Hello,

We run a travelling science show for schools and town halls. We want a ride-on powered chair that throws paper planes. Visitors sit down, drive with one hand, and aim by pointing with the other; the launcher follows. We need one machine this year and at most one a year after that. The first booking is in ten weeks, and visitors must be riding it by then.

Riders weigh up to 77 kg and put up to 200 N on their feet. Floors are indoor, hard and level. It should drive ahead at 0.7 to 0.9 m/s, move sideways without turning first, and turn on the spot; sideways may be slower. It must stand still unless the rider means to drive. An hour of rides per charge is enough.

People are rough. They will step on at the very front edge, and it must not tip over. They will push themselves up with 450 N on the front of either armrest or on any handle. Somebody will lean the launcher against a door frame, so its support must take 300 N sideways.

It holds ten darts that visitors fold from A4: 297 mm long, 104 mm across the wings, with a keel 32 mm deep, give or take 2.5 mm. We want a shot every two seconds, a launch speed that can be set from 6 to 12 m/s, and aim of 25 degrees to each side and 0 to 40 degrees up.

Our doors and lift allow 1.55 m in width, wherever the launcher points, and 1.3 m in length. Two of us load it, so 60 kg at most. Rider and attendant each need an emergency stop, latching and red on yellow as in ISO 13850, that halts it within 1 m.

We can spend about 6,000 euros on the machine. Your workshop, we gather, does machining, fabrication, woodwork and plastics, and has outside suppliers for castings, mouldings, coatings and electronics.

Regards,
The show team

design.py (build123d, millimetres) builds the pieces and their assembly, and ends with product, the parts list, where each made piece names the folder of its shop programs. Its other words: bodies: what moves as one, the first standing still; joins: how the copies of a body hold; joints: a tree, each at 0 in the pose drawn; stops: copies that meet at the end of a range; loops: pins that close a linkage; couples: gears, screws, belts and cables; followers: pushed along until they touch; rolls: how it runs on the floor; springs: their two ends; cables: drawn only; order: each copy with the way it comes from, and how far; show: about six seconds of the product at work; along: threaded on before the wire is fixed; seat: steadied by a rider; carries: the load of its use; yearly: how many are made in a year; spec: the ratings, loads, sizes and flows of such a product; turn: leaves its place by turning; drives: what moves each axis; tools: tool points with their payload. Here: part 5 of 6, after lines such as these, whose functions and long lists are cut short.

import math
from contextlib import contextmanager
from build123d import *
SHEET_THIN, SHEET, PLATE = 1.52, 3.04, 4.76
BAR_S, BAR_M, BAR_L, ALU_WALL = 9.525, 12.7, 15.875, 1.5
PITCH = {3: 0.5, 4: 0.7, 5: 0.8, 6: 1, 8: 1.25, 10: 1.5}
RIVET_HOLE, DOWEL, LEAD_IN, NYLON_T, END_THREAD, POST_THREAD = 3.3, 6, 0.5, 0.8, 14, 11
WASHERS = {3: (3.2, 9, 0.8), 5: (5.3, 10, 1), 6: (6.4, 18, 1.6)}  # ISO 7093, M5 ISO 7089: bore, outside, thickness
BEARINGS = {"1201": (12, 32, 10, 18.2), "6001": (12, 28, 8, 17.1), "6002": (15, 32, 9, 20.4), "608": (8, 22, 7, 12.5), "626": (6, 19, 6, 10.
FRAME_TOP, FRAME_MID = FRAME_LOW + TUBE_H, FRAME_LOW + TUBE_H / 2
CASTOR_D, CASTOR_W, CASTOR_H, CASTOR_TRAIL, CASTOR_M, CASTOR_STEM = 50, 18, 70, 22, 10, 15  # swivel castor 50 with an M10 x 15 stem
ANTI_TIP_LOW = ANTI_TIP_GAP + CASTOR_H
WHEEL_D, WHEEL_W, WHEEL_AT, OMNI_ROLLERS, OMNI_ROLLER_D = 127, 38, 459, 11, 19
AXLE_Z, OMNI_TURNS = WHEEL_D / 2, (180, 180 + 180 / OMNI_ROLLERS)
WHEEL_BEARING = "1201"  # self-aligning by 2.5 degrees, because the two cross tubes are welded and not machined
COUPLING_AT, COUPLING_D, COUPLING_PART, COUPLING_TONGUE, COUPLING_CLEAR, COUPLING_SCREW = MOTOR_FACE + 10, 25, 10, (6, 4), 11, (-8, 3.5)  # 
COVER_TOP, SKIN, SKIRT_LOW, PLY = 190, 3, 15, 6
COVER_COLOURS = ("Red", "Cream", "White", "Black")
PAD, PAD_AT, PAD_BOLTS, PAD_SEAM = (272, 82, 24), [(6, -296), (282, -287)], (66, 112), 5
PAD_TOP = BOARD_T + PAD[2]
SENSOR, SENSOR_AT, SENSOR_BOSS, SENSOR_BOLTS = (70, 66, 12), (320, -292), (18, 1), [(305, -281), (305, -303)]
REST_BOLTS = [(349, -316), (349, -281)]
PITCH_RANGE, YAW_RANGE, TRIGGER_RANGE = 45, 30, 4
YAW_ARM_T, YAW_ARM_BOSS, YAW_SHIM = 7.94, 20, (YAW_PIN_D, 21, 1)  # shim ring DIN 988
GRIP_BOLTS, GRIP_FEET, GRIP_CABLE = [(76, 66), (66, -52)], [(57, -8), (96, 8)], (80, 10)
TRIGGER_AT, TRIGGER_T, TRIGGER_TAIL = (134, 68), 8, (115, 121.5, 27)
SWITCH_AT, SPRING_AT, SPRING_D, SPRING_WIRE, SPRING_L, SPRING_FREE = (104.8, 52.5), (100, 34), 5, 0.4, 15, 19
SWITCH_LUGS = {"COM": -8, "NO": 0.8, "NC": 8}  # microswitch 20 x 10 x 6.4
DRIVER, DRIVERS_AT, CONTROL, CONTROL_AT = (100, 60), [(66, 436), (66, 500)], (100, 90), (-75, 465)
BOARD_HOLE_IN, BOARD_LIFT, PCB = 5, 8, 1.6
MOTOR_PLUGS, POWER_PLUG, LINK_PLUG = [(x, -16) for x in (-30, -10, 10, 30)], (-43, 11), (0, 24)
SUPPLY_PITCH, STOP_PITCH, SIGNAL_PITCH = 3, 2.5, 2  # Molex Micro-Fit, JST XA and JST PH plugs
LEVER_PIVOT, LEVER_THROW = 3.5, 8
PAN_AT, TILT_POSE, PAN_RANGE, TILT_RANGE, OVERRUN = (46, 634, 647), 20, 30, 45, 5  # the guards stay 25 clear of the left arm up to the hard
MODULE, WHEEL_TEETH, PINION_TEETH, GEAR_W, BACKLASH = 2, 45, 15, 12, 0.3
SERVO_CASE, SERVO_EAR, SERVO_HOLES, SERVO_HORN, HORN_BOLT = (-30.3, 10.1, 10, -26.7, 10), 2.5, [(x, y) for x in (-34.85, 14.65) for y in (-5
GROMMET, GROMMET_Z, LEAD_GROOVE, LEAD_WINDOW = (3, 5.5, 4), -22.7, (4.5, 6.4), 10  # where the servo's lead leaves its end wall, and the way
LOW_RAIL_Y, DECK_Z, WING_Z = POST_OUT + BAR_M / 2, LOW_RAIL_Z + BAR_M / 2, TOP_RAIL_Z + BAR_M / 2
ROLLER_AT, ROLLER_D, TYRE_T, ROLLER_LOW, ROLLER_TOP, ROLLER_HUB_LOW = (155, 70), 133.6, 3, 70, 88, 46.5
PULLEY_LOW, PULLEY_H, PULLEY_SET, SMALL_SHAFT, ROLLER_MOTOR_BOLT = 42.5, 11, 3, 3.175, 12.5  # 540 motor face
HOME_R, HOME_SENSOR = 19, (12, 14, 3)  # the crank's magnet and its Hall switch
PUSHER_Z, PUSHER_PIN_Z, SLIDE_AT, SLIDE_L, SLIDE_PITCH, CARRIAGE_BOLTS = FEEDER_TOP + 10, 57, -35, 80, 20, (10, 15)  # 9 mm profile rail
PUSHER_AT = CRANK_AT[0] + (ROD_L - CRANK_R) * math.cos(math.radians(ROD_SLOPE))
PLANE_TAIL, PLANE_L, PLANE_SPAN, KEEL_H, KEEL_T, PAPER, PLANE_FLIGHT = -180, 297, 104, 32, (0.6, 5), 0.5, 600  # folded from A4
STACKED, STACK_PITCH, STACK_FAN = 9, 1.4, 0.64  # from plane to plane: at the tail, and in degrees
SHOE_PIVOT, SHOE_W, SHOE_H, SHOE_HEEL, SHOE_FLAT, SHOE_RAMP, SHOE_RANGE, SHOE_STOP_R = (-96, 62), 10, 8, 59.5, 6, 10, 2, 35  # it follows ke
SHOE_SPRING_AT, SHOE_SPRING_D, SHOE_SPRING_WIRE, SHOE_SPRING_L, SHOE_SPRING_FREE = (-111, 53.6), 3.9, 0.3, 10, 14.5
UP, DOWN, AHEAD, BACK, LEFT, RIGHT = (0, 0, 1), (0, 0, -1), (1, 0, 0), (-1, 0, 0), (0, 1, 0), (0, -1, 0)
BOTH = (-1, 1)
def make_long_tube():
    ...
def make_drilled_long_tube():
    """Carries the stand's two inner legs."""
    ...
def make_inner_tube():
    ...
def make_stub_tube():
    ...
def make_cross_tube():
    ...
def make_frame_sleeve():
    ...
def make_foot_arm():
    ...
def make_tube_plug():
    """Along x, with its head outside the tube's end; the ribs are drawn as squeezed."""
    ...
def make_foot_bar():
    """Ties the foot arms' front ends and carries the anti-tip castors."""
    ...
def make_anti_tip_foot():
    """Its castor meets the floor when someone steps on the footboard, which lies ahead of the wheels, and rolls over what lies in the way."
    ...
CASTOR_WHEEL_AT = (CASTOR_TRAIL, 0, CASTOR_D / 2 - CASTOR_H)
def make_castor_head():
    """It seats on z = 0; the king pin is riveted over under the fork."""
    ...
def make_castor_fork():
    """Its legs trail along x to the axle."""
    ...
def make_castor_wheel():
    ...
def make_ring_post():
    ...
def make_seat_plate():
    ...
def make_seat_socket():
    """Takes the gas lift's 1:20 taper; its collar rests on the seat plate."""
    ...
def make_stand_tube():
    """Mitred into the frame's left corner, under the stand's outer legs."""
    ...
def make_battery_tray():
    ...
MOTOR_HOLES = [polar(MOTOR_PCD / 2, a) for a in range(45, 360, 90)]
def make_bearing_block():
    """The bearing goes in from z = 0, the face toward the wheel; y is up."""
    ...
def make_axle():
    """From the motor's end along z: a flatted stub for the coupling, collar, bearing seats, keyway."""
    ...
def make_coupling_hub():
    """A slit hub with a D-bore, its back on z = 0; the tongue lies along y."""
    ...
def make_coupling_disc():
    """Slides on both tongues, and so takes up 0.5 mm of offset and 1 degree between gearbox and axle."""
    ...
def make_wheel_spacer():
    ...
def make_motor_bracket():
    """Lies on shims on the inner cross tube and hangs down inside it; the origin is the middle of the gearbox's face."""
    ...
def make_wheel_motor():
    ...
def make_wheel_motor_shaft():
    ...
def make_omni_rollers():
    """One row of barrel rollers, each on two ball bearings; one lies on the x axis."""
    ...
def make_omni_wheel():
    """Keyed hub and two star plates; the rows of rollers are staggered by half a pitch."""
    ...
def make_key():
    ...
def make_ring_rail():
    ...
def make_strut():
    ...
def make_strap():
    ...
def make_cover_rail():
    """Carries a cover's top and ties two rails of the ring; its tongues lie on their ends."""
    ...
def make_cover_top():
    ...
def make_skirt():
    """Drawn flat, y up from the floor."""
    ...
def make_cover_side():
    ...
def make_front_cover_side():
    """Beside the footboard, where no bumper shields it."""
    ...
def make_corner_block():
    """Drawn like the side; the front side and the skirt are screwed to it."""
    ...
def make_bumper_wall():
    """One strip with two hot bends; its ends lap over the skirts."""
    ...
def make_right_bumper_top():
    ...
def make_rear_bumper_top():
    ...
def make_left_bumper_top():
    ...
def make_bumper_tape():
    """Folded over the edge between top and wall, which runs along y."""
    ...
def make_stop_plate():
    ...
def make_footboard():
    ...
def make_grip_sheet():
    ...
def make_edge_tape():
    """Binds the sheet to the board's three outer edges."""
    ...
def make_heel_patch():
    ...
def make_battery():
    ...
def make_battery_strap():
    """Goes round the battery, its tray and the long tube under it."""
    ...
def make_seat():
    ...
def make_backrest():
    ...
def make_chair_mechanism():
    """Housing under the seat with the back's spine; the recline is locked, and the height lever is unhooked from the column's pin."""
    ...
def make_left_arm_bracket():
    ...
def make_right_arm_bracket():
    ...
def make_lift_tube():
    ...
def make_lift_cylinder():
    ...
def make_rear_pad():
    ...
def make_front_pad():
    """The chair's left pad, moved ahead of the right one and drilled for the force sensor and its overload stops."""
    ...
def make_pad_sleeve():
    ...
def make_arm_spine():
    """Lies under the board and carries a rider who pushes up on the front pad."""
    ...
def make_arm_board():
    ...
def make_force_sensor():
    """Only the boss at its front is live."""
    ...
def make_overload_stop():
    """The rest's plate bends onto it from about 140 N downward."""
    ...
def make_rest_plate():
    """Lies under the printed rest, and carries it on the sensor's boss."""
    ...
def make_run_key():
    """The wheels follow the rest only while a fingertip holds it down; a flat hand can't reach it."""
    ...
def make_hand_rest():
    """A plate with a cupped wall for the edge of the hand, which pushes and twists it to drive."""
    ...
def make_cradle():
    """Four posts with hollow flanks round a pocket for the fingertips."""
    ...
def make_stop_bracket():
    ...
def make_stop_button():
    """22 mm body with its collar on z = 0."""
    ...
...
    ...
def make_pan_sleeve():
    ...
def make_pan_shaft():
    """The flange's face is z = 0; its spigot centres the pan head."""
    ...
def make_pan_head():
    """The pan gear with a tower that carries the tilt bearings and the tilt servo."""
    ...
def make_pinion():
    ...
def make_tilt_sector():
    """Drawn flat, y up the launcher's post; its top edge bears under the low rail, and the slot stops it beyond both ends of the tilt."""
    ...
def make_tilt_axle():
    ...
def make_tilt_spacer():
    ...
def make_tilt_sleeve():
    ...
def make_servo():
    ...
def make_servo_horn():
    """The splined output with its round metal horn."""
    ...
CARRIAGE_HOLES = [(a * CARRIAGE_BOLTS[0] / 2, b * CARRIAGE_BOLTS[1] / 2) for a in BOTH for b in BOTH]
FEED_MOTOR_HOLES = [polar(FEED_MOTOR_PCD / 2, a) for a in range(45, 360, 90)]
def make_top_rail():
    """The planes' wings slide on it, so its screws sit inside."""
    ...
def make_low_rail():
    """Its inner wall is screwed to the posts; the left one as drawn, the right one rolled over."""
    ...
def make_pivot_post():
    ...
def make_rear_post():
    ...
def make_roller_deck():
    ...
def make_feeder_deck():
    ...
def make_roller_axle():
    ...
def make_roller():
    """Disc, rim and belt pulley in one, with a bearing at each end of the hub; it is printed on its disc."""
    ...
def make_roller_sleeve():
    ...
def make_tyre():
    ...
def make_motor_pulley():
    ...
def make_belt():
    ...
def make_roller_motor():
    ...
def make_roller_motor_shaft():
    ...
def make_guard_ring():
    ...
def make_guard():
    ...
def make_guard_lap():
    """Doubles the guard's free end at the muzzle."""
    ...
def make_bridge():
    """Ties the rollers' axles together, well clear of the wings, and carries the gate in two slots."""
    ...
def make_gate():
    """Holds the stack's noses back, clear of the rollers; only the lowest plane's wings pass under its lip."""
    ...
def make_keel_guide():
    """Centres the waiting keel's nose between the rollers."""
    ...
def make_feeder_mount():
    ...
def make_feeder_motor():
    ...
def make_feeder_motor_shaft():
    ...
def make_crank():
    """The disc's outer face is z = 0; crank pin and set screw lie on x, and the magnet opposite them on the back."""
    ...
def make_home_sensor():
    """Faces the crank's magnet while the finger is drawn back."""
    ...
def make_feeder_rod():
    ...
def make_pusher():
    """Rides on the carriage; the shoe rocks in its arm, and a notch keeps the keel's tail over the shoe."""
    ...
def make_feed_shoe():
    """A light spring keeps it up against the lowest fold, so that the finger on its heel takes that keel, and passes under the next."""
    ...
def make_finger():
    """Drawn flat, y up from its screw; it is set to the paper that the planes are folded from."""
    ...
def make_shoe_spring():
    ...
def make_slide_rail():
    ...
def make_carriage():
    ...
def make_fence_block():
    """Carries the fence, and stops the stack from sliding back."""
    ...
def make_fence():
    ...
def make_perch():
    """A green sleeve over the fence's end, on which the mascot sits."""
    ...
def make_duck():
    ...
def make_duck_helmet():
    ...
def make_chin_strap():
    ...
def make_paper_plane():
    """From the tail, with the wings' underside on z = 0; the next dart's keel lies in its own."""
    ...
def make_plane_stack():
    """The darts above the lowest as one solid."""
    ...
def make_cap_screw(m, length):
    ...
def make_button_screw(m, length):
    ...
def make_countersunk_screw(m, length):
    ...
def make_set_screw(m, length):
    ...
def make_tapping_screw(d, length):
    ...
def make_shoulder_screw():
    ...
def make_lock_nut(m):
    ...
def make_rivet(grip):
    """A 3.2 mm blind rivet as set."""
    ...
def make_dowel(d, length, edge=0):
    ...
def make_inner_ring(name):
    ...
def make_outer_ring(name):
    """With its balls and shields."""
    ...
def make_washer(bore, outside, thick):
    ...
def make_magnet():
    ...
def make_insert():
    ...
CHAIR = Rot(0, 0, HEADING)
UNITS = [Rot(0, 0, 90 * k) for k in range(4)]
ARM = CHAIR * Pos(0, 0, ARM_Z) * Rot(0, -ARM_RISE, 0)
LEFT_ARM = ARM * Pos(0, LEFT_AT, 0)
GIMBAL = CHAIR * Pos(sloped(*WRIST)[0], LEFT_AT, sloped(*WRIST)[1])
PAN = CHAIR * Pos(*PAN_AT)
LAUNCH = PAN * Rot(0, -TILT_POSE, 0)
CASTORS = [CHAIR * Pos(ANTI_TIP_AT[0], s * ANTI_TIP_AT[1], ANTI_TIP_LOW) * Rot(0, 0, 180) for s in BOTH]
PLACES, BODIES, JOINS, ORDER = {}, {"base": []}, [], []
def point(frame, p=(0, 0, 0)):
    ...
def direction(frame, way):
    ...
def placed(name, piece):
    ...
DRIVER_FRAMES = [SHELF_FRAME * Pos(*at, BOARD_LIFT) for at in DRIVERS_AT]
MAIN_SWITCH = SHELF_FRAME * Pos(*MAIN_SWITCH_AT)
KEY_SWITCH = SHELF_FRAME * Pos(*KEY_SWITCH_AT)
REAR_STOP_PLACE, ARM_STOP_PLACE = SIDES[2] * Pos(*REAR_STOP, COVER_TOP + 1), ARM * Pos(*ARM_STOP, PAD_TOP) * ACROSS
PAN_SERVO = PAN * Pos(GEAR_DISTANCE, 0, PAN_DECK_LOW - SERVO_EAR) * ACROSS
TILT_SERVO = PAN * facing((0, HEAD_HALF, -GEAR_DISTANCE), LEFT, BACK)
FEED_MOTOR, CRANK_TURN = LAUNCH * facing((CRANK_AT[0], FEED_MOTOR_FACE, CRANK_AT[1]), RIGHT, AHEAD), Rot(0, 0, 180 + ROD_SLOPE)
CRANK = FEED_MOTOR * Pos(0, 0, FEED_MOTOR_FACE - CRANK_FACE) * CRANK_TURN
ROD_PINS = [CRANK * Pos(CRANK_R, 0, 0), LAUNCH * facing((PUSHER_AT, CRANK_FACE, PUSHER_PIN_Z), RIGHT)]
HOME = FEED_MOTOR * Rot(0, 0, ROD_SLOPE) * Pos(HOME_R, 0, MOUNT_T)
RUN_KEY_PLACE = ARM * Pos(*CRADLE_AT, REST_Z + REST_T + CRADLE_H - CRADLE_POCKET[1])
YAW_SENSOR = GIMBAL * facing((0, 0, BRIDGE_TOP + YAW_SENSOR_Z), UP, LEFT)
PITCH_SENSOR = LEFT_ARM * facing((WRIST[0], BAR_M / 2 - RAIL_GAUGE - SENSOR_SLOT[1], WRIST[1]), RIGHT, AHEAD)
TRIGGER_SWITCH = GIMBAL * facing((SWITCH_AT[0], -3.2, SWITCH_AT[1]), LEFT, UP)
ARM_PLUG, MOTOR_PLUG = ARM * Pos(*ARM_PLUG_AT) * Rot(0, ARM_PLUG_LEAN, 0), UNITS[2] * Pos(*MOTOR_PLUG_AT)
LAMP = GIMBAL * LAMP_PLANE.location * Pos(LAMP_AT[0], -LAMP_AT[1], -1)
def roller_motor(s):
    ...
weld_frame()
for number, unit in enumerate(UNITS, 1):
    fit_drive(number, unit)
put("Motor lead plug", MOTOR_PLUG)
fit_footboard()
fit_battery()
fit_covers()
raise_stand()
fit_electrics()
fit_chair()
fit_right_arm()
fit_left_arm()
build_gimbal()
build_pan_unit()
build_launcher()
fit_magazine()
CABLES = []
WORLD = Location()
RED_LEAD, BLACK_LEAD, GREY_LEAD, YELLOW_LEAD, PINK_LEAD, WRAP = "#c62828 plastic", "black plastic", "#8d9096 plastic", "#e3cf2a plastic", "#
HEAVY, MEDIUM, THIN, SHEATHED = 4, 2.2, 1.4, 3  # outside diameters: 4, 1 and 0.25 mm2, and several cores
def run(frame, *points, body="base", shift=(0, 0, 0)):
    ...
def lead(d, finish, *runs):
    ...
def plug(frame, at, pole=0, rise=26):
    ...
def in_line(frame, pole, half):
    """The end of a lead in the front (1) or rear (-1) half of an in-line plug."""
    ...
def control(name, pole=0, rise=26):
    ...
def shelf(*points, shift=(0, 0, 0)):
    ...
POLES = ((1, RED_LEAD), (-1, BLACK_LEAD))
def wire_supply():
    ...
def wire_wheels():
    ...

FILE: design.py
def wire_right_arm():
    entry = lambda frame, end, s: run(frame, (5 * s, end * 19, -39), (3 * s, end * 36, -39))
    under_arm = [(150, -324, -22), (108, -336, -32), (75, -336, -66)]
    to_shelf = [(2, -308, 530), (-52, -304, 448), (-72, -300, 330), (-72, -290, 250), (-70, -255, 226), (-70, -215, 262), (-75, -130, 300), (-85, 100, 305), (-100, 290, 320)]
    front = lambda s: run(ARM, (325, -350, -16), (285, -344, -32), (235, -342, -50), (190, -340, -48), shift=(0, s, 0))
    rear = lambda s: run(ARM, *under_arm[1:], shift=(0, s, 0)) + run(CHAIR, *to_shelf, shift=(s, 0, 0))
    for stretch in (front, rear):
        lead(9, WRAP, stretch(0))  # spiral wrap
    for s, finish in POLES:
        lead(THIN, YELLOW_LEAD, entry(REAR_STOP_PLACE, -1, s), run(WORLD, (-420, 130, 140), (-330, 135, 118), (-200, 228, 110), (-60, 242, 114), shift=(0, 0, s)),
             run(CHAIR, (-140, 300, 180), (-116, 338, 300), shift=(s, 0, 0)), shelf((-114, 348, 15), (-116, 395, 52), shift=(s, 0, 0)), control("rear stop", STOP_PITCH / 2 * s))
        lead(THIN, finish, entry(ARM_STOP_PLACE, 1, s), front(s), in_line(ARM_PLUG, s, 1))
        lead(THIN, finish, in_line(ARM_PLUG, s, -1), rear(s), shelf((-104, 345, 22), (-112, 392, 66), shift=(s, 0, 0)), control("arm stop", STOP_PITCH * s, 30))
    for k, (finish, sag) in enumerate(((YELLOW_LEAD, -44), (YELLOW_LEAD, -34), (PINK_LEAD, -8), (RED_LEAD, -54), (BLACK_LEAD, -20), (GREY_LEAD, -26), (BLACK_LEAD, -30))):  # five to the sensor, two to the run key
        step = 1.6 * k
        if k < 5:
            start = run(ARM, (SENSOR_AT[0] - 22 + step, SENSOR_AT[1] - SENSOR[1] / 2, PAD_TOP + 5), (SENSOR_AT[0] - 24 + step, -336, PAD_TOP + 3))
        else:
            beside = (step - 8.8, 0, 0)
            start = run(RUN_KEY_PLACE, (0, 0, 0), (0, 0, -14), shift=beside) + run(ARM, (279, -279, PAD_TOP + 4), (277, -310, PAD_TOP + 5), (279, -334, PAD_TOP + 2), shift=beside)
        lead(THIN, finish, start, run(ARM, (285 - step, -340, sag / 2 + 6), (235 - step, -334, sag), (175, -328, sag / 2 - 6)),
             run(ARM, *under_arm, shift=(0, 0, step - 5)), run(CHAIR, *to_shelf, shift=(step - 5, 0, 0)), shelf((-98, 345, 22), (-98, 400, 70), (-96, 462, 62), shift=(step - 5, 0, 0)), control("force", 2.5 * k - 7.5))


def wire_grip():
    x = GRIP_CABLE[0]
    loop = [(305, 298, 612), (288, 298, 570), (248, 298, 508), (207, 302, 460), (165, 325, 418), (118, 334, 372), (108, 334, 305), (74, 334, 280), (48, 338, 325)]  # slack for the grip's full lift
    home = lambda k: shelf((30, 345, 48), (-14, 385, 66), (-26, 425, 66), shift=(0, 0, 1.5 * k))
    down = lambda u, y: run(GIMBAL, (90, 0, 10), (84, 0, -38), (x, 0, -64), (x, 0, -92), (x + 10, 0, -125), body="grip", shift=(u, y, 0)) + run(CHAIR, *loop, shift=(u, y, 0))
    for (s, finish), lug in zip(POLES, (SWITCH_LUGS["NO"], SWITCH_LUGS["COM"])):  # a broken lead reads as released
        lead(THIN, finish, run(TRIGGER_SWITCH, (lug, -9.3, 3.2), (lug * 0.8, -14, 3.2), body="grip"), run(GIMBAL, (86 - s, -1.5, 36), body="grip"), down(-s, -1), home(s), control("trigger", -SIGNAL_PITCH / 2 * s))
        lead(THIN, finish, run(LAMP, (1.25 * s, 0, -4), (1.25 * s, 0, -14), body="grip"), run(GIMBAL, (66, 42, 68), (82, 28, 53), (84, 16, 52), (84, 7, 52), (84, 2.5, 48), (84, 1.5, 38), body="grip", shift=(s, 0, 0)),
             down(s, 1), home(4 + s), control("lamp", -SIGNAL_PITCH / 2 * s))
    lead(16, "#b9b1bd plastic", run(GIMBAL, (x + 10, 0, -125), body="grip"), run(CHAIR, *loop))  # spiral wrap
    lead(SHEATHED, "#d9822b plastic", run(YAW_SENSOR, (0, 26, -0.8), (0, 38, -2), body="yoke"), run(GIMBAL, (-50, 0, -72), (-35, 0, -105), body="yoke"), run(CHAIR, (182, 318, 580), (160, 348, 480), (118, 380, 455), (75, 396, 495), (30, 410, 470)), shelf((-30, 436, 104), (-80, 478, 68)), control("yaw"))
    lead(SHEATHED, GREY_LEAD, run(PITCH_SENSOR, (0, 26, -0.8), (0, 32, -0.8), (-12, 40, -2)), run(LEFT_ARM, (185, -68, 99), (164, -65, 86), (151, -55, 83), (144, -54, 62), (144, -54, 20), (144, -54, -20)), run(CHAIR, (130, 325, 590), (86, 388, 524), (24, 412, 468)), shelf((-38, 438, 106), (-92, 478, 68)), control("pitch"))


def wire_launcher():
    for s, finish in POLES:
        def to_driver(k):
            y = DRIVERS_AT[1][1] + MOTOR_PLUGS[k][1]
            return shelf((122, 565, 150), (146, 530, 85), (142, 494, 50), (DRIVERS_AT[1][0] + MOTOR_PLUGS[k][0] + 16, y + 2, 50), shift=(0, 1.2 * s, 2.5 * k)) + plug(DRIVER_FRAMES[1], MOTOR_PLUGS[k], -2 * s, 22)
        for k, hand in enumerate(BOTH):
            pole = s * hand  # one motor is wired the other way round, so that the rollers turn against each other
            lead(MEDIUM, finish, run(roller_motor(hand), (0, pole * 14, -56), (2, pole * 12, -70), body="launcher"), run(LAUNCH, (98, hand * 12 + 1.5 * s, -62), body="launcher"),
                 run(PAN, (130, 0, -100), (134, 4, -190), (114, -4, -240), (92, -22, -205), shift=(0, hand * 3 + 1.2 * s, 0)), to_driver(k))
        lead(MEDIUM, finish, run(FEED_MOTOR, (0, s * 10, -76), (4, s * 7, -88), body="launcher"), run(LAUNCH, (-165, 84, 24), (-60, 78, 10), body="launcher", shift=(0, 0, 1.2 * s)),
             run(PAN, (-10, 100, -70), (60, 85, -140), (115, 20, -150), shift=(0, 0, 1.2 * s)), to_driver(2))
    lead(SHEATHED, GREY_LEAD, run(HOME, (0, -HOME_SENSOR[1] / 2, HOME_SENSOR[2] / 2), (0, -24, 2), body="launcher"), run(LAUNCH, (-178, 6, -2), (-166, 24, -22), (-140, 62, -18), (-60, 78, 5), body="launcher"),
         run(PAN, (-10, 102, -74), (60, 88, -144), (115, 24, -154)), shelf((126, 566, 154), (112, 530, 130), (60, 505, 108), (-18, 462, 88)), control("home"))
    tip = SERVO_CASE[1] + GROMMET[0]
    for k, finish in zip((-1, 0, 1), (BLACK_LEAD, RED_LEAD, YELLOW_LEAD)):
        beside = (THIN * k, 0, 0)
        lead(THIN, finish, run(PAN_SERVO, (tip, THIN * k, GROMMET_Z), (tip + 8, THIN * k, GROMMET_Z - 1), (tip + 14, THIN * k, GROMMET_Z - 22)), run(PAN, (30, 5, -188), (-46, -10, -195), shift=(0, THIN * k, 0)), shelf((-20, 520, 92), (-50, 450, 68), shift=beside), control("pan", 2.5 * k))
        lead(THIN, finish, run(TILT_SERVO, (tip, 0, GROMMET_Z), (tip + 18, 0, GROMMET_Z), (tip + 38, 0, GROMMET_Z - 16), body="pan head", shift=(0, THIN * k, 0)), run(PAN, (-72, -48, -80), (-92, -72, -135), (-90, -92, -180), shift=beside),
             shelf((-5, 490, 110), (-36, 448, 68), shift=beside), control("tilt", 2.5 * k))


wire_supply()
wire_wheels()
wire_right_arm()
wire_grip()
wire_launcher()


if __name__ == "__main__":
    assembly = Compound(children=[
        *placed("Long tube", make_long_tube()),  # Long tube
        *placed("Drilled long tube", make_drilled_long_tube()),  # Drilled long tube
        *placed("Inner tube", make_inner_tube()),  # Inner tube
        *placed("Stub tube", make_stub_tube()),  # Stub tube
        *placed("Cross tube", make_cross_tube()),  # Cross tube
        *placed("Foot arm", make_foot_arm()),  # Foot arm
        *placed("Foot bar", make_foot_bar()),  # Foot bar
        *placed("Anti-tip foot", make_anti_tip_foot()),  # Anti-tip foot
        *placed("Ring post", make_ring_post()),  # Ring post
        *placed("Seat plate", make_seat_plate()),  # Seat plate
        *placed("Seat socket", make_seat_socket()),  # Seat socket
        *placed("Stand tube", make_stand_tube()),  # Stand tube
        *placed("Battery tray", make_battery_tray()),  # Battery tray
        *placed("Bearing block", make_bearing_block()),  # Bearing block
        *placed("Bearing 1201 outer ring", make_outer_ring("1201")),  # Bearing 1201 outer ring
        *placed("Bearing 1201 inner ring", make_inner_ring("1201")),  # Bearing 1201 inner ring
        *placed("Bearing 6001 outer ring", make_outer_ring("6001")),  # Bearing 6001 outer ring
        *placed("Bearing 6001 inner ring", make_inner_ring("6001")),  # Bearing 6001 inner ring
        *placed("Axle", make_axle()),  # Axle
        *placed("Coupling hub", make_coupling_hub()),  # Coupling hub
        *placed("Wheel spacer", make_wheel_spacer()),  # Wheel spacer
        *placed("Key", make_key()),  # Key
        *placed("Omni wheel", make_omni_wheel()),  # Omni wheel
        *placed("Omni rollers", make_omni_rollers()),  # Omni rollers
        *placed("Large washer M6", make_washer(*WASHERS[6])),  # Large washer M6
        *placed("Button screw M6x12", make_button_screw(6, 12)),  # Button screw M6x12
        *placed("Frame sleeve", make_frame_sleeve()),  # Frame sleeve
        *placed("Washer M5", make_washer(*WASHERS[5])),  # Washer M5
        *placed("Cap screw M5x30", make_cap_screw(5, 30)),  # Cap screw M5x30
        *placed("Motor bracket", make_motor_bracket()),  # Motor bracket
        *placed("Wheel motor", make_wheel_motor()),  # Wheel motor
        *placed("Wheel motor shaft", make_wheel_motor_shaft()),  # Wheel motor shaft
        *placed("Button screw M4x8", make_button_screw(4, 8)),  # Button screw M4x8
        *placed("Coupling disc", make_coupling_disc()),  # Coupling disc
        *placed("Cap screw M5x35", make_cap_screw(5, 35)),  # Cap screw M5x35
        *placed("Castor head", make_castor_head()),  # Castor head
        *placed("Castor fork", make_castor_fork()),  # Castor fork
        *placed("Castor wheel", make_castor_wheel()),  # Castor wheel
        *placed("Tube plug", make_tube_plug()),  # Tube plug
        *placed("Footboard", make_footboard()),  # Footboard
        *placed("Countersunk screw M5x40", make_countersunk_screw(5, 40)),  # Countersunk screw M5x40
        *placed("Lock nut M5", make_lock_nut(5)),  # Lock nut M5
        *placed("Grip sheet", make_grip_sheet()),  # Grip sheet
        *placed("Edge tape", make_edge_tape()),  # Edge tape
        *placed("Heel patch", make_heel_patch()),  # Heel patch
        *placed("Battery", make_battery()),  # Battery
        *placed("Battery strap", make_battery_strap()),  # Battery strap
        *placed("Strut", make_strut()),  # Strut
        *placed("Ring rail", make_ring_rail()),  # Ring rail
        *placed("Cap screw M5x12", make_cap_screw(5, 12)),  # Cap screw M5x12
        *placed("Strap", make_strap()),  # Strap
        *placed("Short blind rivet", make_rivet(SHEET_THIN + ALU_WALL)),  # Short blind rivet
        *placed("Red cover top", make_cover_top()),  # Red cover top
        *placed("Cover rail", make_cover_rail()),  # Cover rail
        *placed("Long blind rivet", make_rivet(SKIN + SHEET)),  # Long blind rivet
        *placed("Skirt", make_skirt()),  # Skirt
        *placed("Cover side", make_cover_side()),  # Cover side
        *placed("Front cover side", make_front_cover_side()),  # Front cover side
        *placed("Corner block", make_corner_block()),  # Corner block
        *placed("Cream cover top", make_cover_top()),  # Cream cover top
        *placed("White cover top", make_cover_top()),  # White cover top
        *placed("Black cover top", make_cover_top()),  # Black cover top
        *placed("Tapping screw 3.5x13", make_tapping_screw(3.5, 13)),  # Tapping screw 3.5x13
        *placed("Left bumper top", make_left_bumper_top()),  # Left bumper top
        *placed("Bumper wall", make_bumper_wall()),  # Bumper wall
        *placed("Bumper tape", make_bumper_tape()),  # Bumper tape
        *placed("Tapping screw 2.9x9.5", make_tapping_screw(2.9, 9.5)),  # Tapping screw 2.9x9.5
        *placed("Rear bumper top", make_rear_bumper_top()),  # Rear bumper top
        *placed("Stop plate", make_stop_plate()),  # Stop plate

        *placed("Stop button body", make_stop_button()),  # Stop button body
        *placed("Stop button head", make_stop_head()),  # Stop button head
        *placed("Stop button nut", make_stop_nut()),  # Stop button nut
        *placed("Stop button contacts", make_stop_contacts()),  # Stop button contacts
        *placed("Right bumper top", make_right_bumper_top()),  # Right bumper top
        *placed("Stand leg", make_stand_leg()),  # Stand leg
        *placed("Shelf leg", make_shelf_leg()),  # Shelf leg
        *placed("Rear bearer", make_rear_bearer()),  # Rear bearer
        *placed("Front bearer", make_front_bearer()),  # Front bearer
        *placed("Bearer sleeve", make_bearer_sleeve()),  # Bearer sleeve
        *placed("Button screw M6x55", make_button_screw(6, 55)),  # Button screw M6x55
        *placed("Button screw M6x16", make_button_screw(6, 16)),  # Button screw M6x16
        *placed("Shelf", make_shelf()),  # Shelf
        *placed("Deck post", make_deck_post()),  # Deck post
        *placed("Tie post", make_tie_post()),  # Tie post
        *placed("Cleat", make_cleat()),  # Cleat
        *placed("Brace", make_brace()),  # Brace
        *placed("Button screw M4x25", make_button_screw(4, 25)),  # Button screw M4x25
        *placed("Board spacer", make_washer(3.2, 6, BOARD_LIFT)),  # Board spacer
        *placed("Driver board", make_driver_board()),  # Driver board
        *placed("Control board", make_control_board()),  # Control board
        *placed("Cap screw M3x14", make_cap_screw(3, 14)),  # Cap screw M3x14
        *placed("Converter", make_converter()),  # Converter
        *placed("Bus block", make_bus_block()),  # Bus block
        *placed("Relay", make_relay()),  # Relay
        *placed("Fuse holder", make_fuse_holder()),  # Fuse holder
        *placed("Logic fuse holder", make_fuse_holder()),  # Logic fuse holder
        *placed("Brake resistor", make_power_resistor()),  # Brake resistor
        *placed("Arm lead plug", make_lead_plug()),  # Arm lead plug
        *placed("Motor lead plug", make_lead_plug()),  # Motor lead plug
        *placed("Precharge resistor", make_power_resistor()),  # Precharge resistor
        *placed("Button screw M3x8", make_button_screw(3, 8)),  # Button screw M3x8
        *placed("Main switch", make_main_switch()),  # Main switch
        *placed("Main switch lever", make_switch_lever()),  # Main switch lever
        *placed("Main switch nut", make_switch_nut()),  # Main switch nut
        *placed("Key switch", make_key_switch()),  # Key switch
        *placed("Key switch barrel", make_key_barrel()),  # Key switch barrel
        *placed("Key switch nut", make_switch_nut()),  # Key switch nut
        *placed("Board hood", make_board_hood()),  # Board hood
        *placed("Button screw M3x6", make_button_screw(3, 6)),  # Button screw M3x6
        *placed("Lift tube", make_lift_tube()),  # Lift tube
        *placed("Lift cylinder", make_lift_cylinder()),  # Lift cylinder
        *placed("Chair mechanism", make_chair_mechanism()),  # Chair mechanism
        *placed("Seat", make_seat()),  # Seat
        *placed("Backrest", make_backrest()),  # Backrest
        *placed("Left arm bracket", make_left_arm_bracket()),  # Left arm bracket
        *placed("Right arm bracket", make_right_arm_bracket()),  # Right arm bracket
        *placed("Arm board", make_arm_board()),  # Arm board
        *placed("Stop bracket", make_stop_bracket()),  # Stop bracket
        *placed("Tapping screw 3.5x25", make_tapping_screw(3.5, 25)),  # Tapping screw 3.5x25
        *placed("Arm spine", make_arm_spine()),  # Arm spine
        *placed("Front pad", make_front_pad()),  # Front pad
        *placed("Button screw M6x35", make_button_screw(6, 35)),  # Button screw M6x35
        *placed("Overload stop", make_overload_stop()),  # Overload stop
        *placed("Cap screw M5x25", make_cap_screw(5, 25)),  # Cap screw M5x25
        *placed("Pad sleeve", make_pad_sleeve()),  # Pad sleeve
        *placed("Force sensor", make_force_sensor()),  # Force sensor
        *placed("Cap screw M5x60", make_cap_screw(5, 60)),  # Cap screw M5x60
        *placed("Rest plate", make_rest_plate()),  # Rest plate
        *placed("Hand rest", make_hand_rest()),  # Hand rest
        *placed("Button screw M4x16", make_button_screw(4, 16)),  # Button screw M4x16
        *placed("Cradle", make_cradle()),  # Cradle
        *placed("Tapping screw 2.9x19", make_tapping_screw(2.9, 19)),  # Tapping screw 2.9x19
        *placed("Run key", make_run_key()),  # Run key
        *placed("Rear pad", make_rear_pad()),  # Rear pad
        *placed("Button screw M6x45", make_button_screw(6, 45)),  # Button screw M6x45
        *placed("Button screw M6x30", make_button_screw(6, 30)),  # Button screw M6x30
        *placed("Cross bar", make_cross_bar()),  # Cross bar
        *placed("Arm rail", make_arm_rail()),  # Arm rail
        *placed("Arm post", make_arm_post()),  # Arm post
        *placed("Button screw M4x20", make_button_screw(4, 20)),  # Button screw M4x20
        *placed("Upper rail", make_upper_rail()),  # Upper rail
        *placed("Cap screw M4x10", make_cap_screw(4, 10)),  # Cap screw M4x10
        *placed("Lock nut M6", make_lock_nut(6)),  # Lock nut M6
        *placed("Tie pin", make_tie_pin()),  # Tie pin
        *placed("Cap screw M4x50", make_cap_screw(4, 50)),  # Cap screw M4x50
        *placed("Tray", make_tray()),  # Tray
        *placed("Button screw M4x12", make_button_screw(4, 12)),  # Button screw M4x12
        *placed("Gimbal yoke", make_gimbal_yoke()),  # Gimbal yoke
        *placed("Bearing 6002 outer ring", make_outer_ring("6002")),  # Bearing 6002 outer ring
        *placed("Bearing 6002 inner ring", make_inner_ring("6002")),  # Bearing 6002 inner ring
        *placed("Yaw sleeve", make_yaw_sleeve()),  # Yaw sleeve
        *placed("Yaw pin", make_yaw_pin()),  # Yaw pin
        *placed("Shim ring", make_washer(*YAW_SHIM)),  # Shim ring
        *placed("Yaw arm", make_yaw_arm()),  # Yaw arm
        *placed("Stop pin", make_stop_pin()),  # Stop pin
        *placed("Button screw M8x25", make_button_screw(8, 25)),  # Button screw M8x25
        *placed("Magnet", make_magnet()),  # Magnet
        *placed("Sensor magnet", make_magnet()),  # Sensor magnet
        *placed("Yaw cap", make_yaw_cap()),  # Yaw cap
        *placed("Angle sensor", make_angle_sensor()),  # Angle sensor
        *placed("Pitch hub", make_pitch_hub()),  # Pitch hub
        *placed("Button screw M3x10", make_button_screw(3, 10)),  # Button screw M3x10
        *placed("Dowel 10x16", make_dowel(10, 16)),  # Dowel 10x16
        *placed("Cheek liner", make_cheek_liner()),  # Cheek liner
        *placed("Inner gimbal block", make_inner_gimbal_block()),  # Inner gimbal block
        *placed("Outer gimbal block", make_outer_gimbal_block()),  # Outer gimbal block
        *placed("Left grip half", make_left_grip_half()),  # Left grip half
        *placed("Dowel 3x20", make_dowel(3, 20)),  # Dowel 3x20
        *placed("Dowel 2x20", make_dowel(2, 20)),  # Dowel 2x20
        *placed("Trigger switch", make_trigger_switch()),  # Trigger switch
        *placed("Switch plunger", make_switch_plunger()),  # Switch plunger
        *placed("Trigger", make_trigger()),  # Trigger
        *placed("Set screw M3x8", make_set_screw(3, 8)),  # Set screw M3x8
        *placed("Trigger spring", make_trigger_spring()),  # Trigger spring
        *placed("Right grip half", make_right_grip_half()),  # Right grip half
        *placed("Lamp web", make_lamp_web()),  # Lamp web
        *placed("Tapping screw 2.9x13", make_tapping_screw(2.9, 13)),  # Tapping screw 2.9x13
        *placed("Lamp panel", make_lamp_panel()),  # Lamp panel
        *placed("Lamp", make_lamp()),  # Lamp
        *placed("Tapping screw 3.5x16", make_tapping_screw(3.5, 16)),  # Tapping screw 3.5x16
        *placed("Tapping screw 3.5x19", make_tapping_screw(3.5, 19)),  # Tapping screw 3.5x19
        *placed("Tapping screw 3.5x6.5", make_tapping_screw(3.5, 6.5)),  # Tapping screw 3.5x6.5
        *placed("Pan housing", make_pan_housing()),  # Pan housing
        *placed("Pan sleeve", make_pan_sleeve()),  # Pan sleeve
        *placed("Pan deck", make_pan_deck()),  # Pan deck
        *placed("Pan head", make_pan_head()),  # Pan head
        *placed("Pan shaft", make_pan_shaft()),  # Pan shaft
        *placed("Bearing 626 outer ring", make_outer_ring("626")),  # Bearing 626 outer ring
        *placed("Bearing 626 inner ring", make_inner_ring("626")),  # Bearing 626 inner ring
        *placed("Tilt sleeve", make_tilt_sleeve()),  # Tilt sleeve
        *placed("Dowel 6x30", make_dowel(6, 30)),  # Dowel 6x30
        *placed("Servo", make_servo()),  # Servo
        *placed("Servo horn", make_servo_horn()),  # Servo horn
        *placed("Pinion", make_pinion()),  # Pinion
        *placed("Button screw M3x16", make_button_screw(3, 16)),  # Button screw M3x16
        *placed("Tilt spacer", make_tilt_spacer()),  # Tilt spacer
        *placed("Feeder deck", make_feeder_deck()),  # Feeder deck
        *placed("Slide rail", make_slide_rail()),  # Slide rail
        *placed("Cap screw M3x8", make_cap_screw(3, 8)),  # Cap screw M3x8
        *placed("Carriage", make_carriage()),  # Carriage
        *placed("Feeder mount", make_feeder_mount()),  # Feeder mount
        *placed("Home sensor", make_home_sensor()),  # Home sensor
        *placed("Feeder motor", make_feeder_motor()),  # Feeder motor
        *placed("Feeder motor shaft", make_feeder_motor_shaft()),  # Feeder motor shaft
        *placed("Crank", make_crank()),  # Crank
        *placed("Set screw M3x5", make_set_screw(3, 5)),  # Set screw M3x5
        *placed("Pusher", make_pusher()),  # Pusher
        *placed("Feed shoe", make_feed_shoe()),  # Feed shoe
        *placed("Shoe spring", make_shoe_spring()),  # Shoe spring
        *placed("Finger", make_finger()),  # Finger
        *placed("Cap screw M3x10", make_cap_screw(3, 10)),  # Cap screw M3x10
        *placed("Insert M3", make_insert()),  # Insert M3
        *placed("Nylon washer", make_washer(4.3, 9, NYLON_T)),  # Nylon washer
        *placed("Feeder rod", make_feeder_rod()),  # Feeder rod
        *placed("Shoulder screw", make_shoulder_screw()),  # Shoulder screw
        *placed("Low rail", make_low_rail()),  # Low rail
        *placed("Roller deck", make_roller_deck()),  # Roller deck
        *placed("Tapping screw 3.5x9.5", make_tapping_screw(3.5, 9.5)),  # Tapping screw 3.5x9.5
        *placed("Roller motor", make_roller_motor()),  # Roller motor
        *placed("Roller motor shaft", make_roller_motor_shaft()),  # Roller motor shaft
        *placed("Motor pulley", make_motor_pulley()),  # Motor pulley
        *placed("Set screw M3x6", make_set_screw(3, 6)),  # Set screw M3x6
        *placed("Guard ring", make_guard_ring()),  # Guard ring
        *placed("Roller axle", make_roller_axle()),  # Roller axle
        *placed("Roller", make_roller()),  # Roller
        *placed("Bearing 608 outer ring", make_outer_ring("608")),  # Bearing 608 outer ring
        *placed("Bearing 608 inner ring", make_inner_ring("608")),  # Bearing 608 inner ring
        *placed("Roller sleeve", make_roller_sleeve()),  # Roller sleeve
        *placed("Tyre", make_tyre()),  # Tyre
        *placed("Belt", make_belt()),  # Belt
        *placed("Guard", make_guard()),  # Guard
        *placed("Guard lap", make_guard_lap()),  # Guard lap
        *placed("Pivot post", make_pivot_post()),  # Pivot post
        *placed("Rear post", make_rear_post()),  # Rear post
        *placed("Top rail", make_top_rail()),  # Top rail
        *placed("Bridge", make_bridge()),  # Bridge
        *placed("Cap screw M4x40", make_cap_screw(4, 40)),  # Cap screw M4x40
        *placed("Gate", make_gate()),  # Gate
        *placed("Cap screw M3x20", make_cap_screw(3, 20)),  # Cap screw M3x20
        *placed("Keel guide", make_keel_guide()),  # Keel guide
        *placed("Tilt axle", make_tilt_axle()),  # Tilt axle
        *placed("Tilt sector", make_tilt_sector()),  # Tilt sector
        *placed("Large washer M3", make_washer(*WASHERS[3])),  # Large washer M3
        *placed("Paper plane", make_paper_plane()),  # Paper plane
        *placed("Plane stack", make_plane_stack()),  # Plane stack
        *placed("Fence block", make_fence_block()),  # Fence block
        *placed("Fence", make_fence()),  # Fence
        *placed("Perch", make_perch()),  # Perch
        *placed("Duck", make_duck()),  # Duck
        *placed("Duck helmet", make_duck_helmet()),  # Duck helmet
        *placed("Chin strap", make_chin_strap()),  # Chin strap
    ])


def made(name, material, finish, folder=None, **more):
    return {name: {"folder": folder or name.lower().replace(" ", "_"), "material": material, "finish": finish, **more}}


def lot(material, finish, *names):
    return {key: entry for name in names for key, entry in made(name, material, finish).items()}


def bought(what, material, finish, grams, **more):
    return {"bought": what, "material": material, "finish": finish, "grams": grams, **more}


def tapped(m, mouths, way, depth):
    return [{"male": False, "d": m, "pitch": PITCH[m], "from": list(p), "to": [c + depth * w for c, w in zip(p, way)]} for p in mouths]


def thread(male, d, pitch, start, end):
    return [{"male": male, "d": d, "pitch": pitch, "from": [0, 0, start], "to": [0, 0, end]}]


def hinge(name, on, moves, frame, axis, at=(0, 0, 0), **more):
    return {"name": name, "type": "hinge", "on": on, "moves": moves, "at": point(frame, at), "axis": direction(frame, axis), **more}


def slide(name, on, moves, frame, axis, at=(0, 0, 0), **more):
    return {**hinge(name, on, moves, frame, axis, at, **more), "type": "slide"}


STANDARDS = {"Cap screw": "ISO4762", "Button screw": "ISO7380", "Countersunk screw": "ISO10642", "Set screw": "ISO4026", "Tapping screw": "TAPPING", "Dowel": "ISO2338"}
STEEL, ALUMINIUM, SHEET_ALUMINIUM = "mild steel S235", "aluminium 6061-T6", "aluminium 5052-H32"
PRIMER, WHITE, BLACK, PALE_WOOD = "#9c3f28 paint", "#efeee6 plastic", "#1b1c1f plastic", "maple"
OFFICE_CHAIR = "mesh office chair with arms, without star base"
WHEEL_MOTOR = "planetary gear motor 42 mm, 24 V, 61:1, 102 rpm, 1.8 N m, Hall encoder"
OMNI_WHEEL = "heavy-duty double omni wheel 127 mm, 22 rubber rollers on ball bearings, 12 mm keyed bore, 100 kg"
COUPLING = "for Oldham coupling 25 x 30, 4.7 N m"
CASTOR = "swivel castor, stem or bolt hole 50 x 18, M10 x 15, 40 kg"
SELF_ALIGNING = "self-aligning ball bearing 1201, 12 x 32 x 10, greased, 1.4 kN static"
STOP_BUTTON = "mushroom emergency stop, 22 mm hole, 40 mm head, turn to release, 1 NC 10 A"
SERVO = "digital servo 7.4 V, metal gears and round metal horn, 270 deg, 1 N m running, 3.2 N m stall"
ROLLER_MOTOR = "brushed DC motor, 540 can, 24 V, 9000 rpm, 0.025 N m"
FEEDER_MOTOR = "planetary gear motor 28 mm, 100:1, 24 V, 60 rpm, 0.6 N m"
MICROSWITCH = "microswitch 20 x 10 x 6.4 with pin plunger and solder lugs, 5 A"
TOGGLE = "toggle switch 12 mm bush, on-off, SPST, 30 A 24 V DC"
KEY_LOCK = "key switch 12 mm bush, on-off, SPST, 1 A, solder lugs, key withdrawn only when off"
GAS_LIFT = "office chair's gas column, rigid locking, 50 mm tube, 28 mm cylinder, 120 kg"
MASCOT = "toy duck with propeller helmet"
ROLLERS = list(zip(BOTH, ("right", "left"), (1, 2)))

product = {
    "name": "Ride-on omni-wheel chair with a paper-plane launcher",
    "yearly": 1,
    "pieces": {
        **lot(STEEL, PRIMER, "Long tube", "Drilled long tube", "Inner tube", "Stub tube", "Cross tube", "Foot arm", "Foot bar", "Ring post", "Seat plate", "Seat socket", "Stand tube", "Battery tray"),
        **made("Anti-tip foot", STEEL, PRIMER, "anti_tip_foot", threads=thread(False, CASTOR_M, PITCH[CASTOR_M], 0, FRAME_TOP - ANTI_TIP_LOW)),
        **lot("free-cutting steel 11SMnPb30", "bright steel", "Axle", "Pan shaft", "Tilt axle"),
        **lot(ALUMINIUM, "aluminium", "Bearing block", "Wheel spacer", "Ring rail", "Strut", "Strap", "Cover rail", "Stand leg", "Shelf leg", "Rear bearer", "Front bearer", "Bearer sleeve", "Deck post", "Tie post", "Cleat", "Brace", "Shelf", "Pan deck", "Pan housing", "Tilt spacer",
              "Top rail", "Low rail", "Pivot post", "Rear post", "Roller deck", "Feeder deck", "Roller axle", "Motor pulley", "Crank", "Feeder rod", "Fence",
              "Arm rail", "Cross bar", "Arm post", "Upper rail", "Pitch hub", "Yaw pin", "Yaw sleeve", "Pan sleeve", "Roller sleeve", "Frame sleeve", "Pad sleeve", "Tilt sleeve", "Stop pin", "Yaw arm",
              "Tie pin", "Arm spine", "Overload stop", "Rest plate"),
        **made("Motor bracket", SHEET_ALUMINIUM, "aluminium"),
        **{key: entry for colour, shade in zip(COVER_COLOURS, ("#c8202a", "#e6dcc0", "#eceef0", "#141416")) for key, entry in made(f"{colour} cover top", "acrylic", f"{shade} plastic", "cover_top").items()},
        **lot("plywood", PALE_WOOD, "Skirt", "Cover side", "Front cover side", "Footboard", "Arm board"),
        **lot("ABS", "#2b292c plastic", "Bumper wall", "Left bumper top", "Rear bumper top", "Right bumper top"),
        **made("Stop plate", "ABS", "#f0c419 plastic"),
        **made("Cheek liner", "ABS", WHITE),
        **made("Grip sheet", "rubber", "#26272d rubber"),
        **made("Heel patch", "rubber", "#303137 rubber"),
        **lot("PC", "clear", "Board hood", "Guard", "Guard lap"),
        **made("Tyre", "foam", "black rubber"),
        **lot("PLA", WHITE, "Hand rest", "Cradle", "Inner gimbal block", "Outer gimbal block", "Gimbal yoke", "Yaw cap", "Left grip half", "Right grip half", "Corner block"),
        **lot("PETG", WHITE, "Lamp panel", "Lamp web"),
        **made("Stop bracket", "PLA", "#f0c419 plastic"),
        **made("Tray", "PETG", BLACK),
        **made("Pan head", "PETG", "#a8832a plastic"),
        **lot("acetal (POM)", WHITE, "Pinion", "Trigger"),
        **lot("PETG", "#c9cbd2 plastic", "Tilt sector", "Guard ring", "Feeder mount", "Fence block", "Keel guide"),
        **made("Roller", "PETG", "#7d7a8c plastic"),
        **lot("PETG", "#1b3fd0 plastic", "Bridge", "Gate"),
        **lot("PETG", "#45279a plastic", "Pusher", "Feed shoe"),
        **made("Finger", "stainless steel 304", "steel"),
        **made("Perch", "PETG", "#4fc46e plastic"),
        **lot("spring steel", "steel", "Trigger spring", "Shoe spring"),
        **lot("FR4", "green", "Driver board", "Control board"),
        **{name: {"bought": f"{STANDARDS[kind]} {size}"} for name in PLACES for kind, _, size in [name.rpartition(" ")] if kind in STANDARDS},
        **{f"Bearing {size} {ring} ring": {"bought": f"BEARING {size}"} for size in BEARINGS if size != WHEEL_BEARING for ring in ("inner", "outer")},
        **{f"Bearing {WHEEL_BEARING} {ring} ring": bought(SELF_ALIGNING, "bearing steel", "ground steel", grams) for ring, grams in (("inner", 11), ("outer", 29))},
        **{f"Lock nut M{m}": {"bought": f"ISO7040 M{m}"} for m in (5, 6)},
        "Set screw M3x8": bought("set screw M3 x 8, flat point, self-locking with a nylon patch", "alloy steel 45H", "blackened steel", 0.3, threads=thread(True, 3, PITCH[3], 0, -8)),
        "Washer M5": {"bought": "ISO7089 M5"},
        "Castor head": bought(CASTOR, "zinc steel", "zinc steel", 37, threads=thread(True, CASTOR_M, PITCH[CASTOR_M], 0, CASTOR_STEM)),
        "Castor fork": bought(CASTOR, "zinc steel", "zinc steel", 57),
        "Castor wheel": bought(CASTOR, "rubber", "grey", 32),
        "Coupling hub": bought(f"clamp hub with 8 mm D-bore, {COUPLING}", "aluminium", "aluminium", 12, threads=tapped(3, [(COUPLING_SCREW[0], -0.5, COUPLING_PART / 2)], RIGHT, 9)),
        "Coupling disc": bought(f"acetal disc, {COUPLING}", "acetal (POM)", "black plastic", 4),
        "Edge tape": bought("self-adhesive cloth tape 21 wide", "fabric", "#17181b plastic", 6, flexible=True),
        "Bumper tape": bought("self-adhesive cloth tape 43 wide", "fabric", "#3a373c plastic", 0.5, flexible=True),
        "Tube plug": bought("ribbed plug for square tube 19 x 1.6", "HDPE", "black plastic", 2),
        "Nylon washer": {"bought": "NYLON M4"},
        "Insert M3": {"bought": "INSERT M3x5"},
        "Magnet": {"bought": "MAGNET 6x2.5"},  # magnetised along its axis, for the Hall switch
        "Sensor magnet": bought("diametrically magnetised neodymium disc 6 x 2.5, for on-axis angle sensors", "neodymium", "nickel", 0.53),
        "Shim ring": bought("shim ring 15 x 21 x 1, steel, DIN 988", "steel", "bright steel", 1.33),
        "Lamp": {"bought": "LED 5", "finish": "red plastic"},
        "Large washer M3": bought("large or penny washer ISO7093 M3, 9 x 0.8, zinc steel", "mild steel", "zinc steel", 0.35),
        "Large washer M6": bought("large or penny washer ISO7093 M6, 18 x 1.6, zinc steel", "mild steel", "zinc steel", 2.8),
        "Short blind rivet": bought("blind rivet 3.2 x 6, dome, aluminium, grip 1.5 to 3.5", "aluminium AlMg3.5", "aluminium", 0.3, set=True),
        "Long blind rivet": bought("blind rivet 3.2 x 10, dome, aluminium, grip 5 to 7", "aluminium AlMg3.5", "aluminium", 0.45, set=True),
        "Shoulder screw": bought("shoulder screw 4 x 4, M3, 12.9", "alloy steel 12.9", "blackened steel", 1.5, threads=thread(True, 3, 0.5, 0, -5)),
        "Board spacer": bought("round spacer M3 x 8, bore 3.2, outside 6, nylon", "pa6", "natural white nylon", 0.2),
        "Key": bought("parallel key DIN6885 A 4 x 4 x 20, steel C45", "steel C45", "bright steel", 2.4),
        "Belt": bought("round drive belt 2 mm, weldable cord, cut 300 long", "polyurethane", "green", 1.1, flexible=True),
        "Omni wheel": bought(OMNI_WHEEL, "aluminium", "aluminium", 380),
        "Omni rollers": bought(OMNI_WHEEL, "rubber", "black rubber", 160),
        "Wheel motor": bought(WHEEL_MOTOR, "steel and zinc", "zinc steel", 640, threads=tapped(4, [(x, y, 0) for x, y in MOTOR_HOLES], DOWN, 6)),
        "Wheel motor shaft": bought(WHEEL_MOTOR, "steel C45", "steel", 12),
        "Battery": bought("LiFePO4 battery pack 24 V 8 Ah with 30 A protection board, thermistor and XT60 plug", "ABS", BLACK, 1900),
        "Battery strap": bought("hook-and-loop strap 25 mm", "webbing", "black fabric", 12, flexible=True),
        "Lift tube": bought(GAS_LIFT, "steel", "black paint", 520),
        "Lift cylinder": bought(GAS_LIFT, "steel", "chrome", 430),
        "Chair mechanism": bought(OFFICE_CHAIR, "steel", BLACK, 4600),
        "Seat": bought(OFFICE_CHAIR, "PA6-GF30", BLACK, 2900),
        "Backrest": bought(OFFICE_CHAIR, "PA6-GF30", BLACK, 2700),
        "Left arm bracket": bought(OFFICE_CHAIR, "PA6-GF30", BLACK, 1000),
        "Right arm bracket": bought(OFFICE_CHAIR, "PA6-GF30", BLACK, 1000),
        **{name: bought(f"office chair arm pad, {hand}", "polyurethane on a PP core", "#2b2d33 plastic", 240, threads=tapped(6, [(x, 0, 0) for x in PAD_BOLTS], UP, 14)) for name, hand in (("Rear pad", "right"), ("Front pad", "left"))},
        "Force sensor": bought("three-axis force and torque sensor 500 N, 30 N m, 5 V, analogue outputs", "aluminium", "black", 130,
                               threads=tapped(5, [(x - SENSOR_AT[0], y - SENSOR_AT[1], 0) for x, y in SENSOR_BOLTS], UP, SENSOR[2] - SENSOR_BOSS[1]) + tapped(4, [(x - SENSOR_AT[0], y - SENSOR_AT[1], SENSOR[2]) for x, y in REST_BOLTS], DOWN, 10)),
        "Run key": bought("self-adhesive membrane key 20 x 20, momentary, 1 NO, with leads", "PET", "#e6dcc0 plastic", 1),
        "Home sensor": bought("Hall switch module 5 V, potted, with three-core lead", "pbt", "black plastic", 1.5),
        "Stop button body": bought(STOP_BUTTON, "pa6", "black plastic", 14, threads=thread(True, 22, 1.5, -13, -0.5)),
        "Stop button head": bought(STOP_BUTTON, "pa6", "#d42a35 plastic", 14),
        "Stop button nut": bought(STOP_BUTTON, "pa6", "black plastic", 4, threads=thread(False, 22, 1.5, -10, -4)),
        "Stop button contacts": bought(STOP_BUTTON, "pa6", "#d4492a plastic", 17),
        "Angle sensor": bought("magnetic angle sensor module, 5 V, analogue output", "FR4", "#202226 plastic", 2),
        "Trigger switch": bought(MICROSWITCH, "pbt", "black plastic", 1.6),
        "Switch plunger": bought(MICROSWITCH, "pbt", "red plastic", 0.02),
        "Converter": bought("step-down converter 24 V to 7.4 V, 10 A, potted", "aluminium", "#2452d8 paint", 270),
        "Bus block": bought("power distribution block, 2 poles of 6 ways, 60 A", "pa6", "#e4e4e0 plastic", 70),
        "Relay": bought("changeover power relay, 24 V coil, 40 A make and 30 A break contact, with fixing tab", "pbt", "#2452d8 plastic", 35),
        "Fuse holder": bought("blade fuse holder with 30 A fuse", "pa6", "black plastic", 15),
        "Logic fuse holder": bought("blade fuse holder with 2 A fuse", "pa6", "black plastic", 15),
        "Brake resistor": bought("wirewound resistor in aluminium housing, 2.7 ohm, 25 W", "aluminium", "#c9a23a paint", 14),
        **{f"{which} lead plug": bought("in-line plug and socket, 2 ways, keyed and latched, 5 A", "pa6", finish, 1) for which, finish in (("Arm", "#7fcf96 plastic"), ("Motor", "#d8dcb0 plastic"))},
        "Precharge resistor": bought("wirewound resistor in aluminium housing, 33 ohm, 25 W", "aluminium", "#c9a23a paint", 14),
        "Main switch": bought(TOGGLE, "phenolic", "black plastic", 28, threads=thread(True, 12, 0.75, -PLATE, 6)),
        "Main switch lever": bought(TOGGLE, "brass", "chrome", 4),
        "Main switch nut": bought(TOGGLE, "brass", "chrome", 2, threads=thread(False, 12, 0.75, 0, 2.5)),
        "Key switch": bought(KEY_LOCK, "brass", "chrome", 20, threads=thread(True, 12, 0.75, -14, -0.5)),
        "Key switch barrel": bought(KEY_LOCK, "brass", "chrome", 4),
        "Key switch nut": bought(KEY_LOCK, "brass", "chrome", 2, threads=thread(False, 12, 0.75, 0, 2.5)),
        "Servo": bought(SERVO, "pa6, glass-filled", "black plastic", 64),
        "Servo horn": bought(SERVO, "aluminium", "aluminium", 5, threads=tapped(3, [(s * HORN_BOLT, 0, SERVO_HORN) for s in BOTH], DOWN, 4.5)),
        "Roller motor": bought(ROLLER_MOTOR, "steel", "zinc steel", 158, threads=tapped(3, [(s * ROLLER_MOTOR_BOLT, 0, 0) for s in BOTH], DOWN, 3.5)),
        "Roller motor shaft": bought(ROLLER_MOTOR, "steel", "steel", 1),
        "Feeder motor": bought(FEEDER_MOTOR, "steel and zinc", "steel", 171, threads=tapped(3, [(x, y, 0) for x, y in FEED_MOTOR_HOLES], DOWN, 5)),
        "Feeder motor shaft": bought(FEEDER_MOTOR, "steel C45", "steel", 5),
        "Slide rail": bought("profile rail miniature 9, 80 long", "bearing steel", "ground steel", 30),
        "Carriage": bought("profile rail carriage miniature 9, standard, 1.86 kN", "bearing steel", "ground steel", 16, threads=tapped(3, [(x, y, 10) for x, y in CARRIAGE_HOLES], DOWN, 3)),
        "Duck": bought(MASCOT, "PVC", "#f2b90f plastic", 22),
        "Duck helmet": bought(MASCOT, "ABS", "#e02a3c plastic", 5),
        "Chin strap": bought(MASCOT, "PVC", "black plastic", 0.3),
        "Paper plane": bought("paper plane, folded from A4", "card", "#a5d6f0 paint", 5, prop=True),
        "Plane stack": bought("nine paper planes, nested", "card", "#a5d6f0 paint", 45, prop=True),
    },
    "bodies": BODIES,
    "joins": JOINS,
    "joints": [
        *[hinge(f"wheel {k}", "base", f"wheel {k}", unit, AHEAD, (WHEEL_AT, 0, AXLE_Z)) for k, unit in enumerate(UNITS, 1)],
        *[hinge(f"castor swivel {k}", "base", f"castor fork {k}", place, UP) for k, place in enumerate(CASTORS, 1)],
        *[hinge(f"castor wheel {k}", f"castor fork {k}", f"castor wheel {k}", place, LEFT, CASTOR_WHEEL_AT) for k, place in enumerate(CASTORS, 1)],
        hinge("pan", "base", "pan head", PAN, UP, range=[-PAN_RANGE, PAN_RANGE]),
        hinge("pan pinion", "base", "pan pinion", PAN_SERVO, UP),
        hinge("tilt", "pan head", "launcher", PAN, RIGHT, range=[-TILT_POSE, TILT_RANGE - TILT_POSE]),
        hinge("tilt pinion", "pan head", "tilt pinion", TILT_SERVO, DOWN),
        *[hinge(f"{which} roller", "launcher", f"{which} roller", LAUNCH, (0, 0, s), (ROLLER_AT[0], s * ROLLER_AT[1], ROLLER_LOW)) for s, which, _ in ROLLERS],
        *[hinge(f"{which} pulley", "launcher", f"{which} pulley", roller_motor(s), (0, 0, s)) for s, which, _ in ROLLERS],
        hinge("feeder", "launcher", "crank", CRANK, UP),
        hinge("rod", "crank", "rod", ROD_PINS[0], UP),
        slide("pusher", "launcher", "pusher", LAUNCH, AHEAD, (PUSHER_AT, 0, PUSHER_Z)),
        hinge("shoe", "pusher", "shoe", LAUNCH, LEFT, (SHOE_PIVOT[0], 0, SHOE_PIVOT[1]), range=[-SHOE_RANGE, SHOE_RANGE]),
        slide("plane", "launcher", "plane", LAUNCH, AHEAD, (0, 0, WING_Z), range=[0, PLANE_FLIGHT], loose=True),  # finger and rollers throw it into free flight
        # The stack lies on the lowest dart; when that has gone, it sinks and levels onto the rails, which brings the next nose under the gate
        {**slide("stack", "launcher", "stack", LAUNCH, DOWN, (PLANE_TAIL, 0, WING_Z + STACK_PITCH), range={"slide": [0, STACK_PITCH], "turn": [0, STACK_FAN]}, after={"plane": PLANE_FLIGHT}, lifts_off=True, holds_by=["Plane stack-1", "Paper plane-1"]),
         "type": "turn-slide", "about": direction(LAUNCH, LEFT)},
        hinge("grip pitch", "base", "yoke", GIMBAL, RIGHT, range=[0, PITCH_RANGE], holds_by="hand"),
        hinge("grip yaw", "yoke", "grip", GIMBAL, UP, range=[-YAW_RANGE, YAW_RANGE], holds_by="hand"),
        hinge("trigger", "grip", "trigger", GIMBAL, LEFT, (TRIGGER_AT[0], 0, TRIGGER_AT[1]), range=[0, TRIGGER_RANGE]),
        slide("plunger", "grip", "plunger", TRIGGER_SWITCH, RIGHT, (-2.5, 8.9, 3.2), range=[0, 1]),
        slide("rear stop", "base", "rear stop", REAR_STOP_PLACE, DOWN, range=[0, 5], holds_by=["Stop button body-1", "Stop button head-1"]),
        slide("arm stop", "base", "arm stop", ARM_STOP_PLACE, DOWN, range=[0, 5], holds_by=["Stop button body-2", "Stop button head-2"]),
        hinge("main switch", "base", "main switch", MAIN_SWITCH, RIGHT, (0, 0, LEVER_PIVOT), range=[0, 2 * LEVER_THROW], holds_by=["Main switch-1", "Main switch lever-1"]),
        hinge("key switch", "base", "key switch", KEY_SWITCH, UP, range=[0, 90], holds_by=["Key switch-1", "Key switch barrel-1"]),
    ],
    "stops": [
        *[{"joint": "grip pitch", "at": at, "between": ["Dowel 10x16-1", "Inner gimbal block-1"]} for at in (0, PITCH_RANGE)],
        *[{"joint": "grip yaw", "at": s * YAW_RANGE, "between": ["Stop pin-1", "Gimbal yoke-1"]} for s in BOTH],
        *[{"joint": "trigger", "at": at, "between": ["Trigger-1", "Left grip half-1"]} for at in (0, TRIGGER_RANGE)],
        *[{"joint": "shoe", "at": s * SHOE_RANGE, "between": ["Feed shoe-1", "Dowel 2x20-3"]} for s in BOTH],
    ],
    "loops": [{"between": ["rod", "pusher"], "at": point(ROD_PINS[1]), "axis": direction(ROD_PINS[1], UP)}],
    "couples": [
        {"follows": "pan pinion", "drive": "pan", "ratio": -WHEEL_TEETH / PINION_TEETH, "between": ["Pinion-2", "Pan head-1"]},
        {"follows": "tilt pinion", "drive": "tilt", "ratio": -WHEEL_TEETH / PINION_TEETH, "between": ["Pinion-1", "Tilt sector-1"]},
        *[{"follows": f"{which} pulley", "drive": f"{which} roller", "between": [f"Motor pulley-{k}", f"Roller-{k}"], "belt": f"Belt-{k}"} for _, which, k in ROLLERS],
    ],
    "followers": [
        {"joint": "plunger", "between": ["Switch plunger-1", "Set screw M3x8-1"], "toward": -1},
    ],
    "springs": [
        {"copy": "Trigger spring-1", "from": ["grip", point(GIMBAL, (SPRING_AT[0], 0, SPRING_AT[1]))], "to": ["trigger", point(GIMBAL, (TRIGGER_TAIL[0], 0, SPRING_AT[1]))]},
        {"copy": "Shoe spring-1", "from": ["pusher", point(LAUNCH, (SHOE_SPRING_AT[0], 0, SHOE_SPRING_AT[1]))], "to": ["shoe", point(LAUNCH, (SHOE_SPRING_AT[0], 0, SHOE_SPRING_AT[1] + SHOE_SPRING_L))]},
    ],
    # It also drives sideways and turns on the spot, and each roller of a wheel spins on its pin
    "rolls": {"along": direction(CHAIR, AHEAD), "wheels": [[f"wheel {k}", f"Omni rollers-{2 * k - 1}", f"Omni rollers-{2 * k}"] for k in range(1, 5)]},

    "drives": [
        *[{"joint": f"wheel {k}", "by": [f"Wheel motor-{k}", f"Wheel motor shaft-{k}"], "rated": 1.8, "peak": 3.3, "speed": 610} for k in range(1, 5)],
        {"joint": "pan", "by": ["Servo-2", "Servo horn-2"], "rated": 2.9, "peak": 8.6, "speed": 45},
        {"joint": "tilt", "by": ["Servo-1", "Servo horn-1"], "rated": 2.9, "peak": 8.6, "speed": 30},
        *[{"joint": f"{which} roller", "by": [f"Roller motor-{k}", f"Roller motor shaft-{k}"], "rated": 0.09, "peak": 0.15, "speed": 12000} for _, which, k in ROLLERS],
        {"joint": "feeder", "by": ["Feeder motor-1", "Feeder motor shaft-1"], "rated": 0.6, "peak": 1.2, "speed": 360},
    ],
    "tools": [{"on": "Bridge-1", "at": point(LAUNCH, (ROLLER_AT[0], 0, WING_Z)), "payload_kg": 0.05}],
    # Rails: 24 V, 30 A from the pack through fuse and main switch; 24 V, 2 A through the logic fuse for the control board; 24 V behind both relays for the drivers (3.9 A a channel) and the converter;
    # 7.4 V, 10 A from the converter for the two servos; 5 V, 0.5 A from the control board's regulator for encoders and sensors.
    # Driver board 1 runs wheel motors 1 to 4, board 2 the two roller motors and the feeder; each has a twelve-core link to the control board.
    # The four encoders, the force sensor with the run key, both angle sensors, the home sensor, the trigger, the lamp, the key switch and the servos each have a plug on the control board.
    # Its supply, each stop button, the key switch and each link have a plug that fits nowhere else on it.
    # Arming: the changeover relay pulls in first, and the drivers charge through 33 ohm (0.8 A); once their rail is within 2 V of the pack, the line relay bridges the resistor.
    # A rail that rises at once, or that stays up after a stop, shows a welded contact, and the controller won't arm.
    # Each pull of the trigger runs the feeder until the home sensor sees the crank's magnet again, and brakes it there; it homes backward after a stop or a jam.
    # The controller makes pan and tilt follow the grip, and the wheels the hand rest; no linkage joins them.
    # It holds the launcher to 0.3 m/s in every direction, turns included, until the key switch closes, and to the left even then.
    "cables": CABLES,
    "order": ORDER,
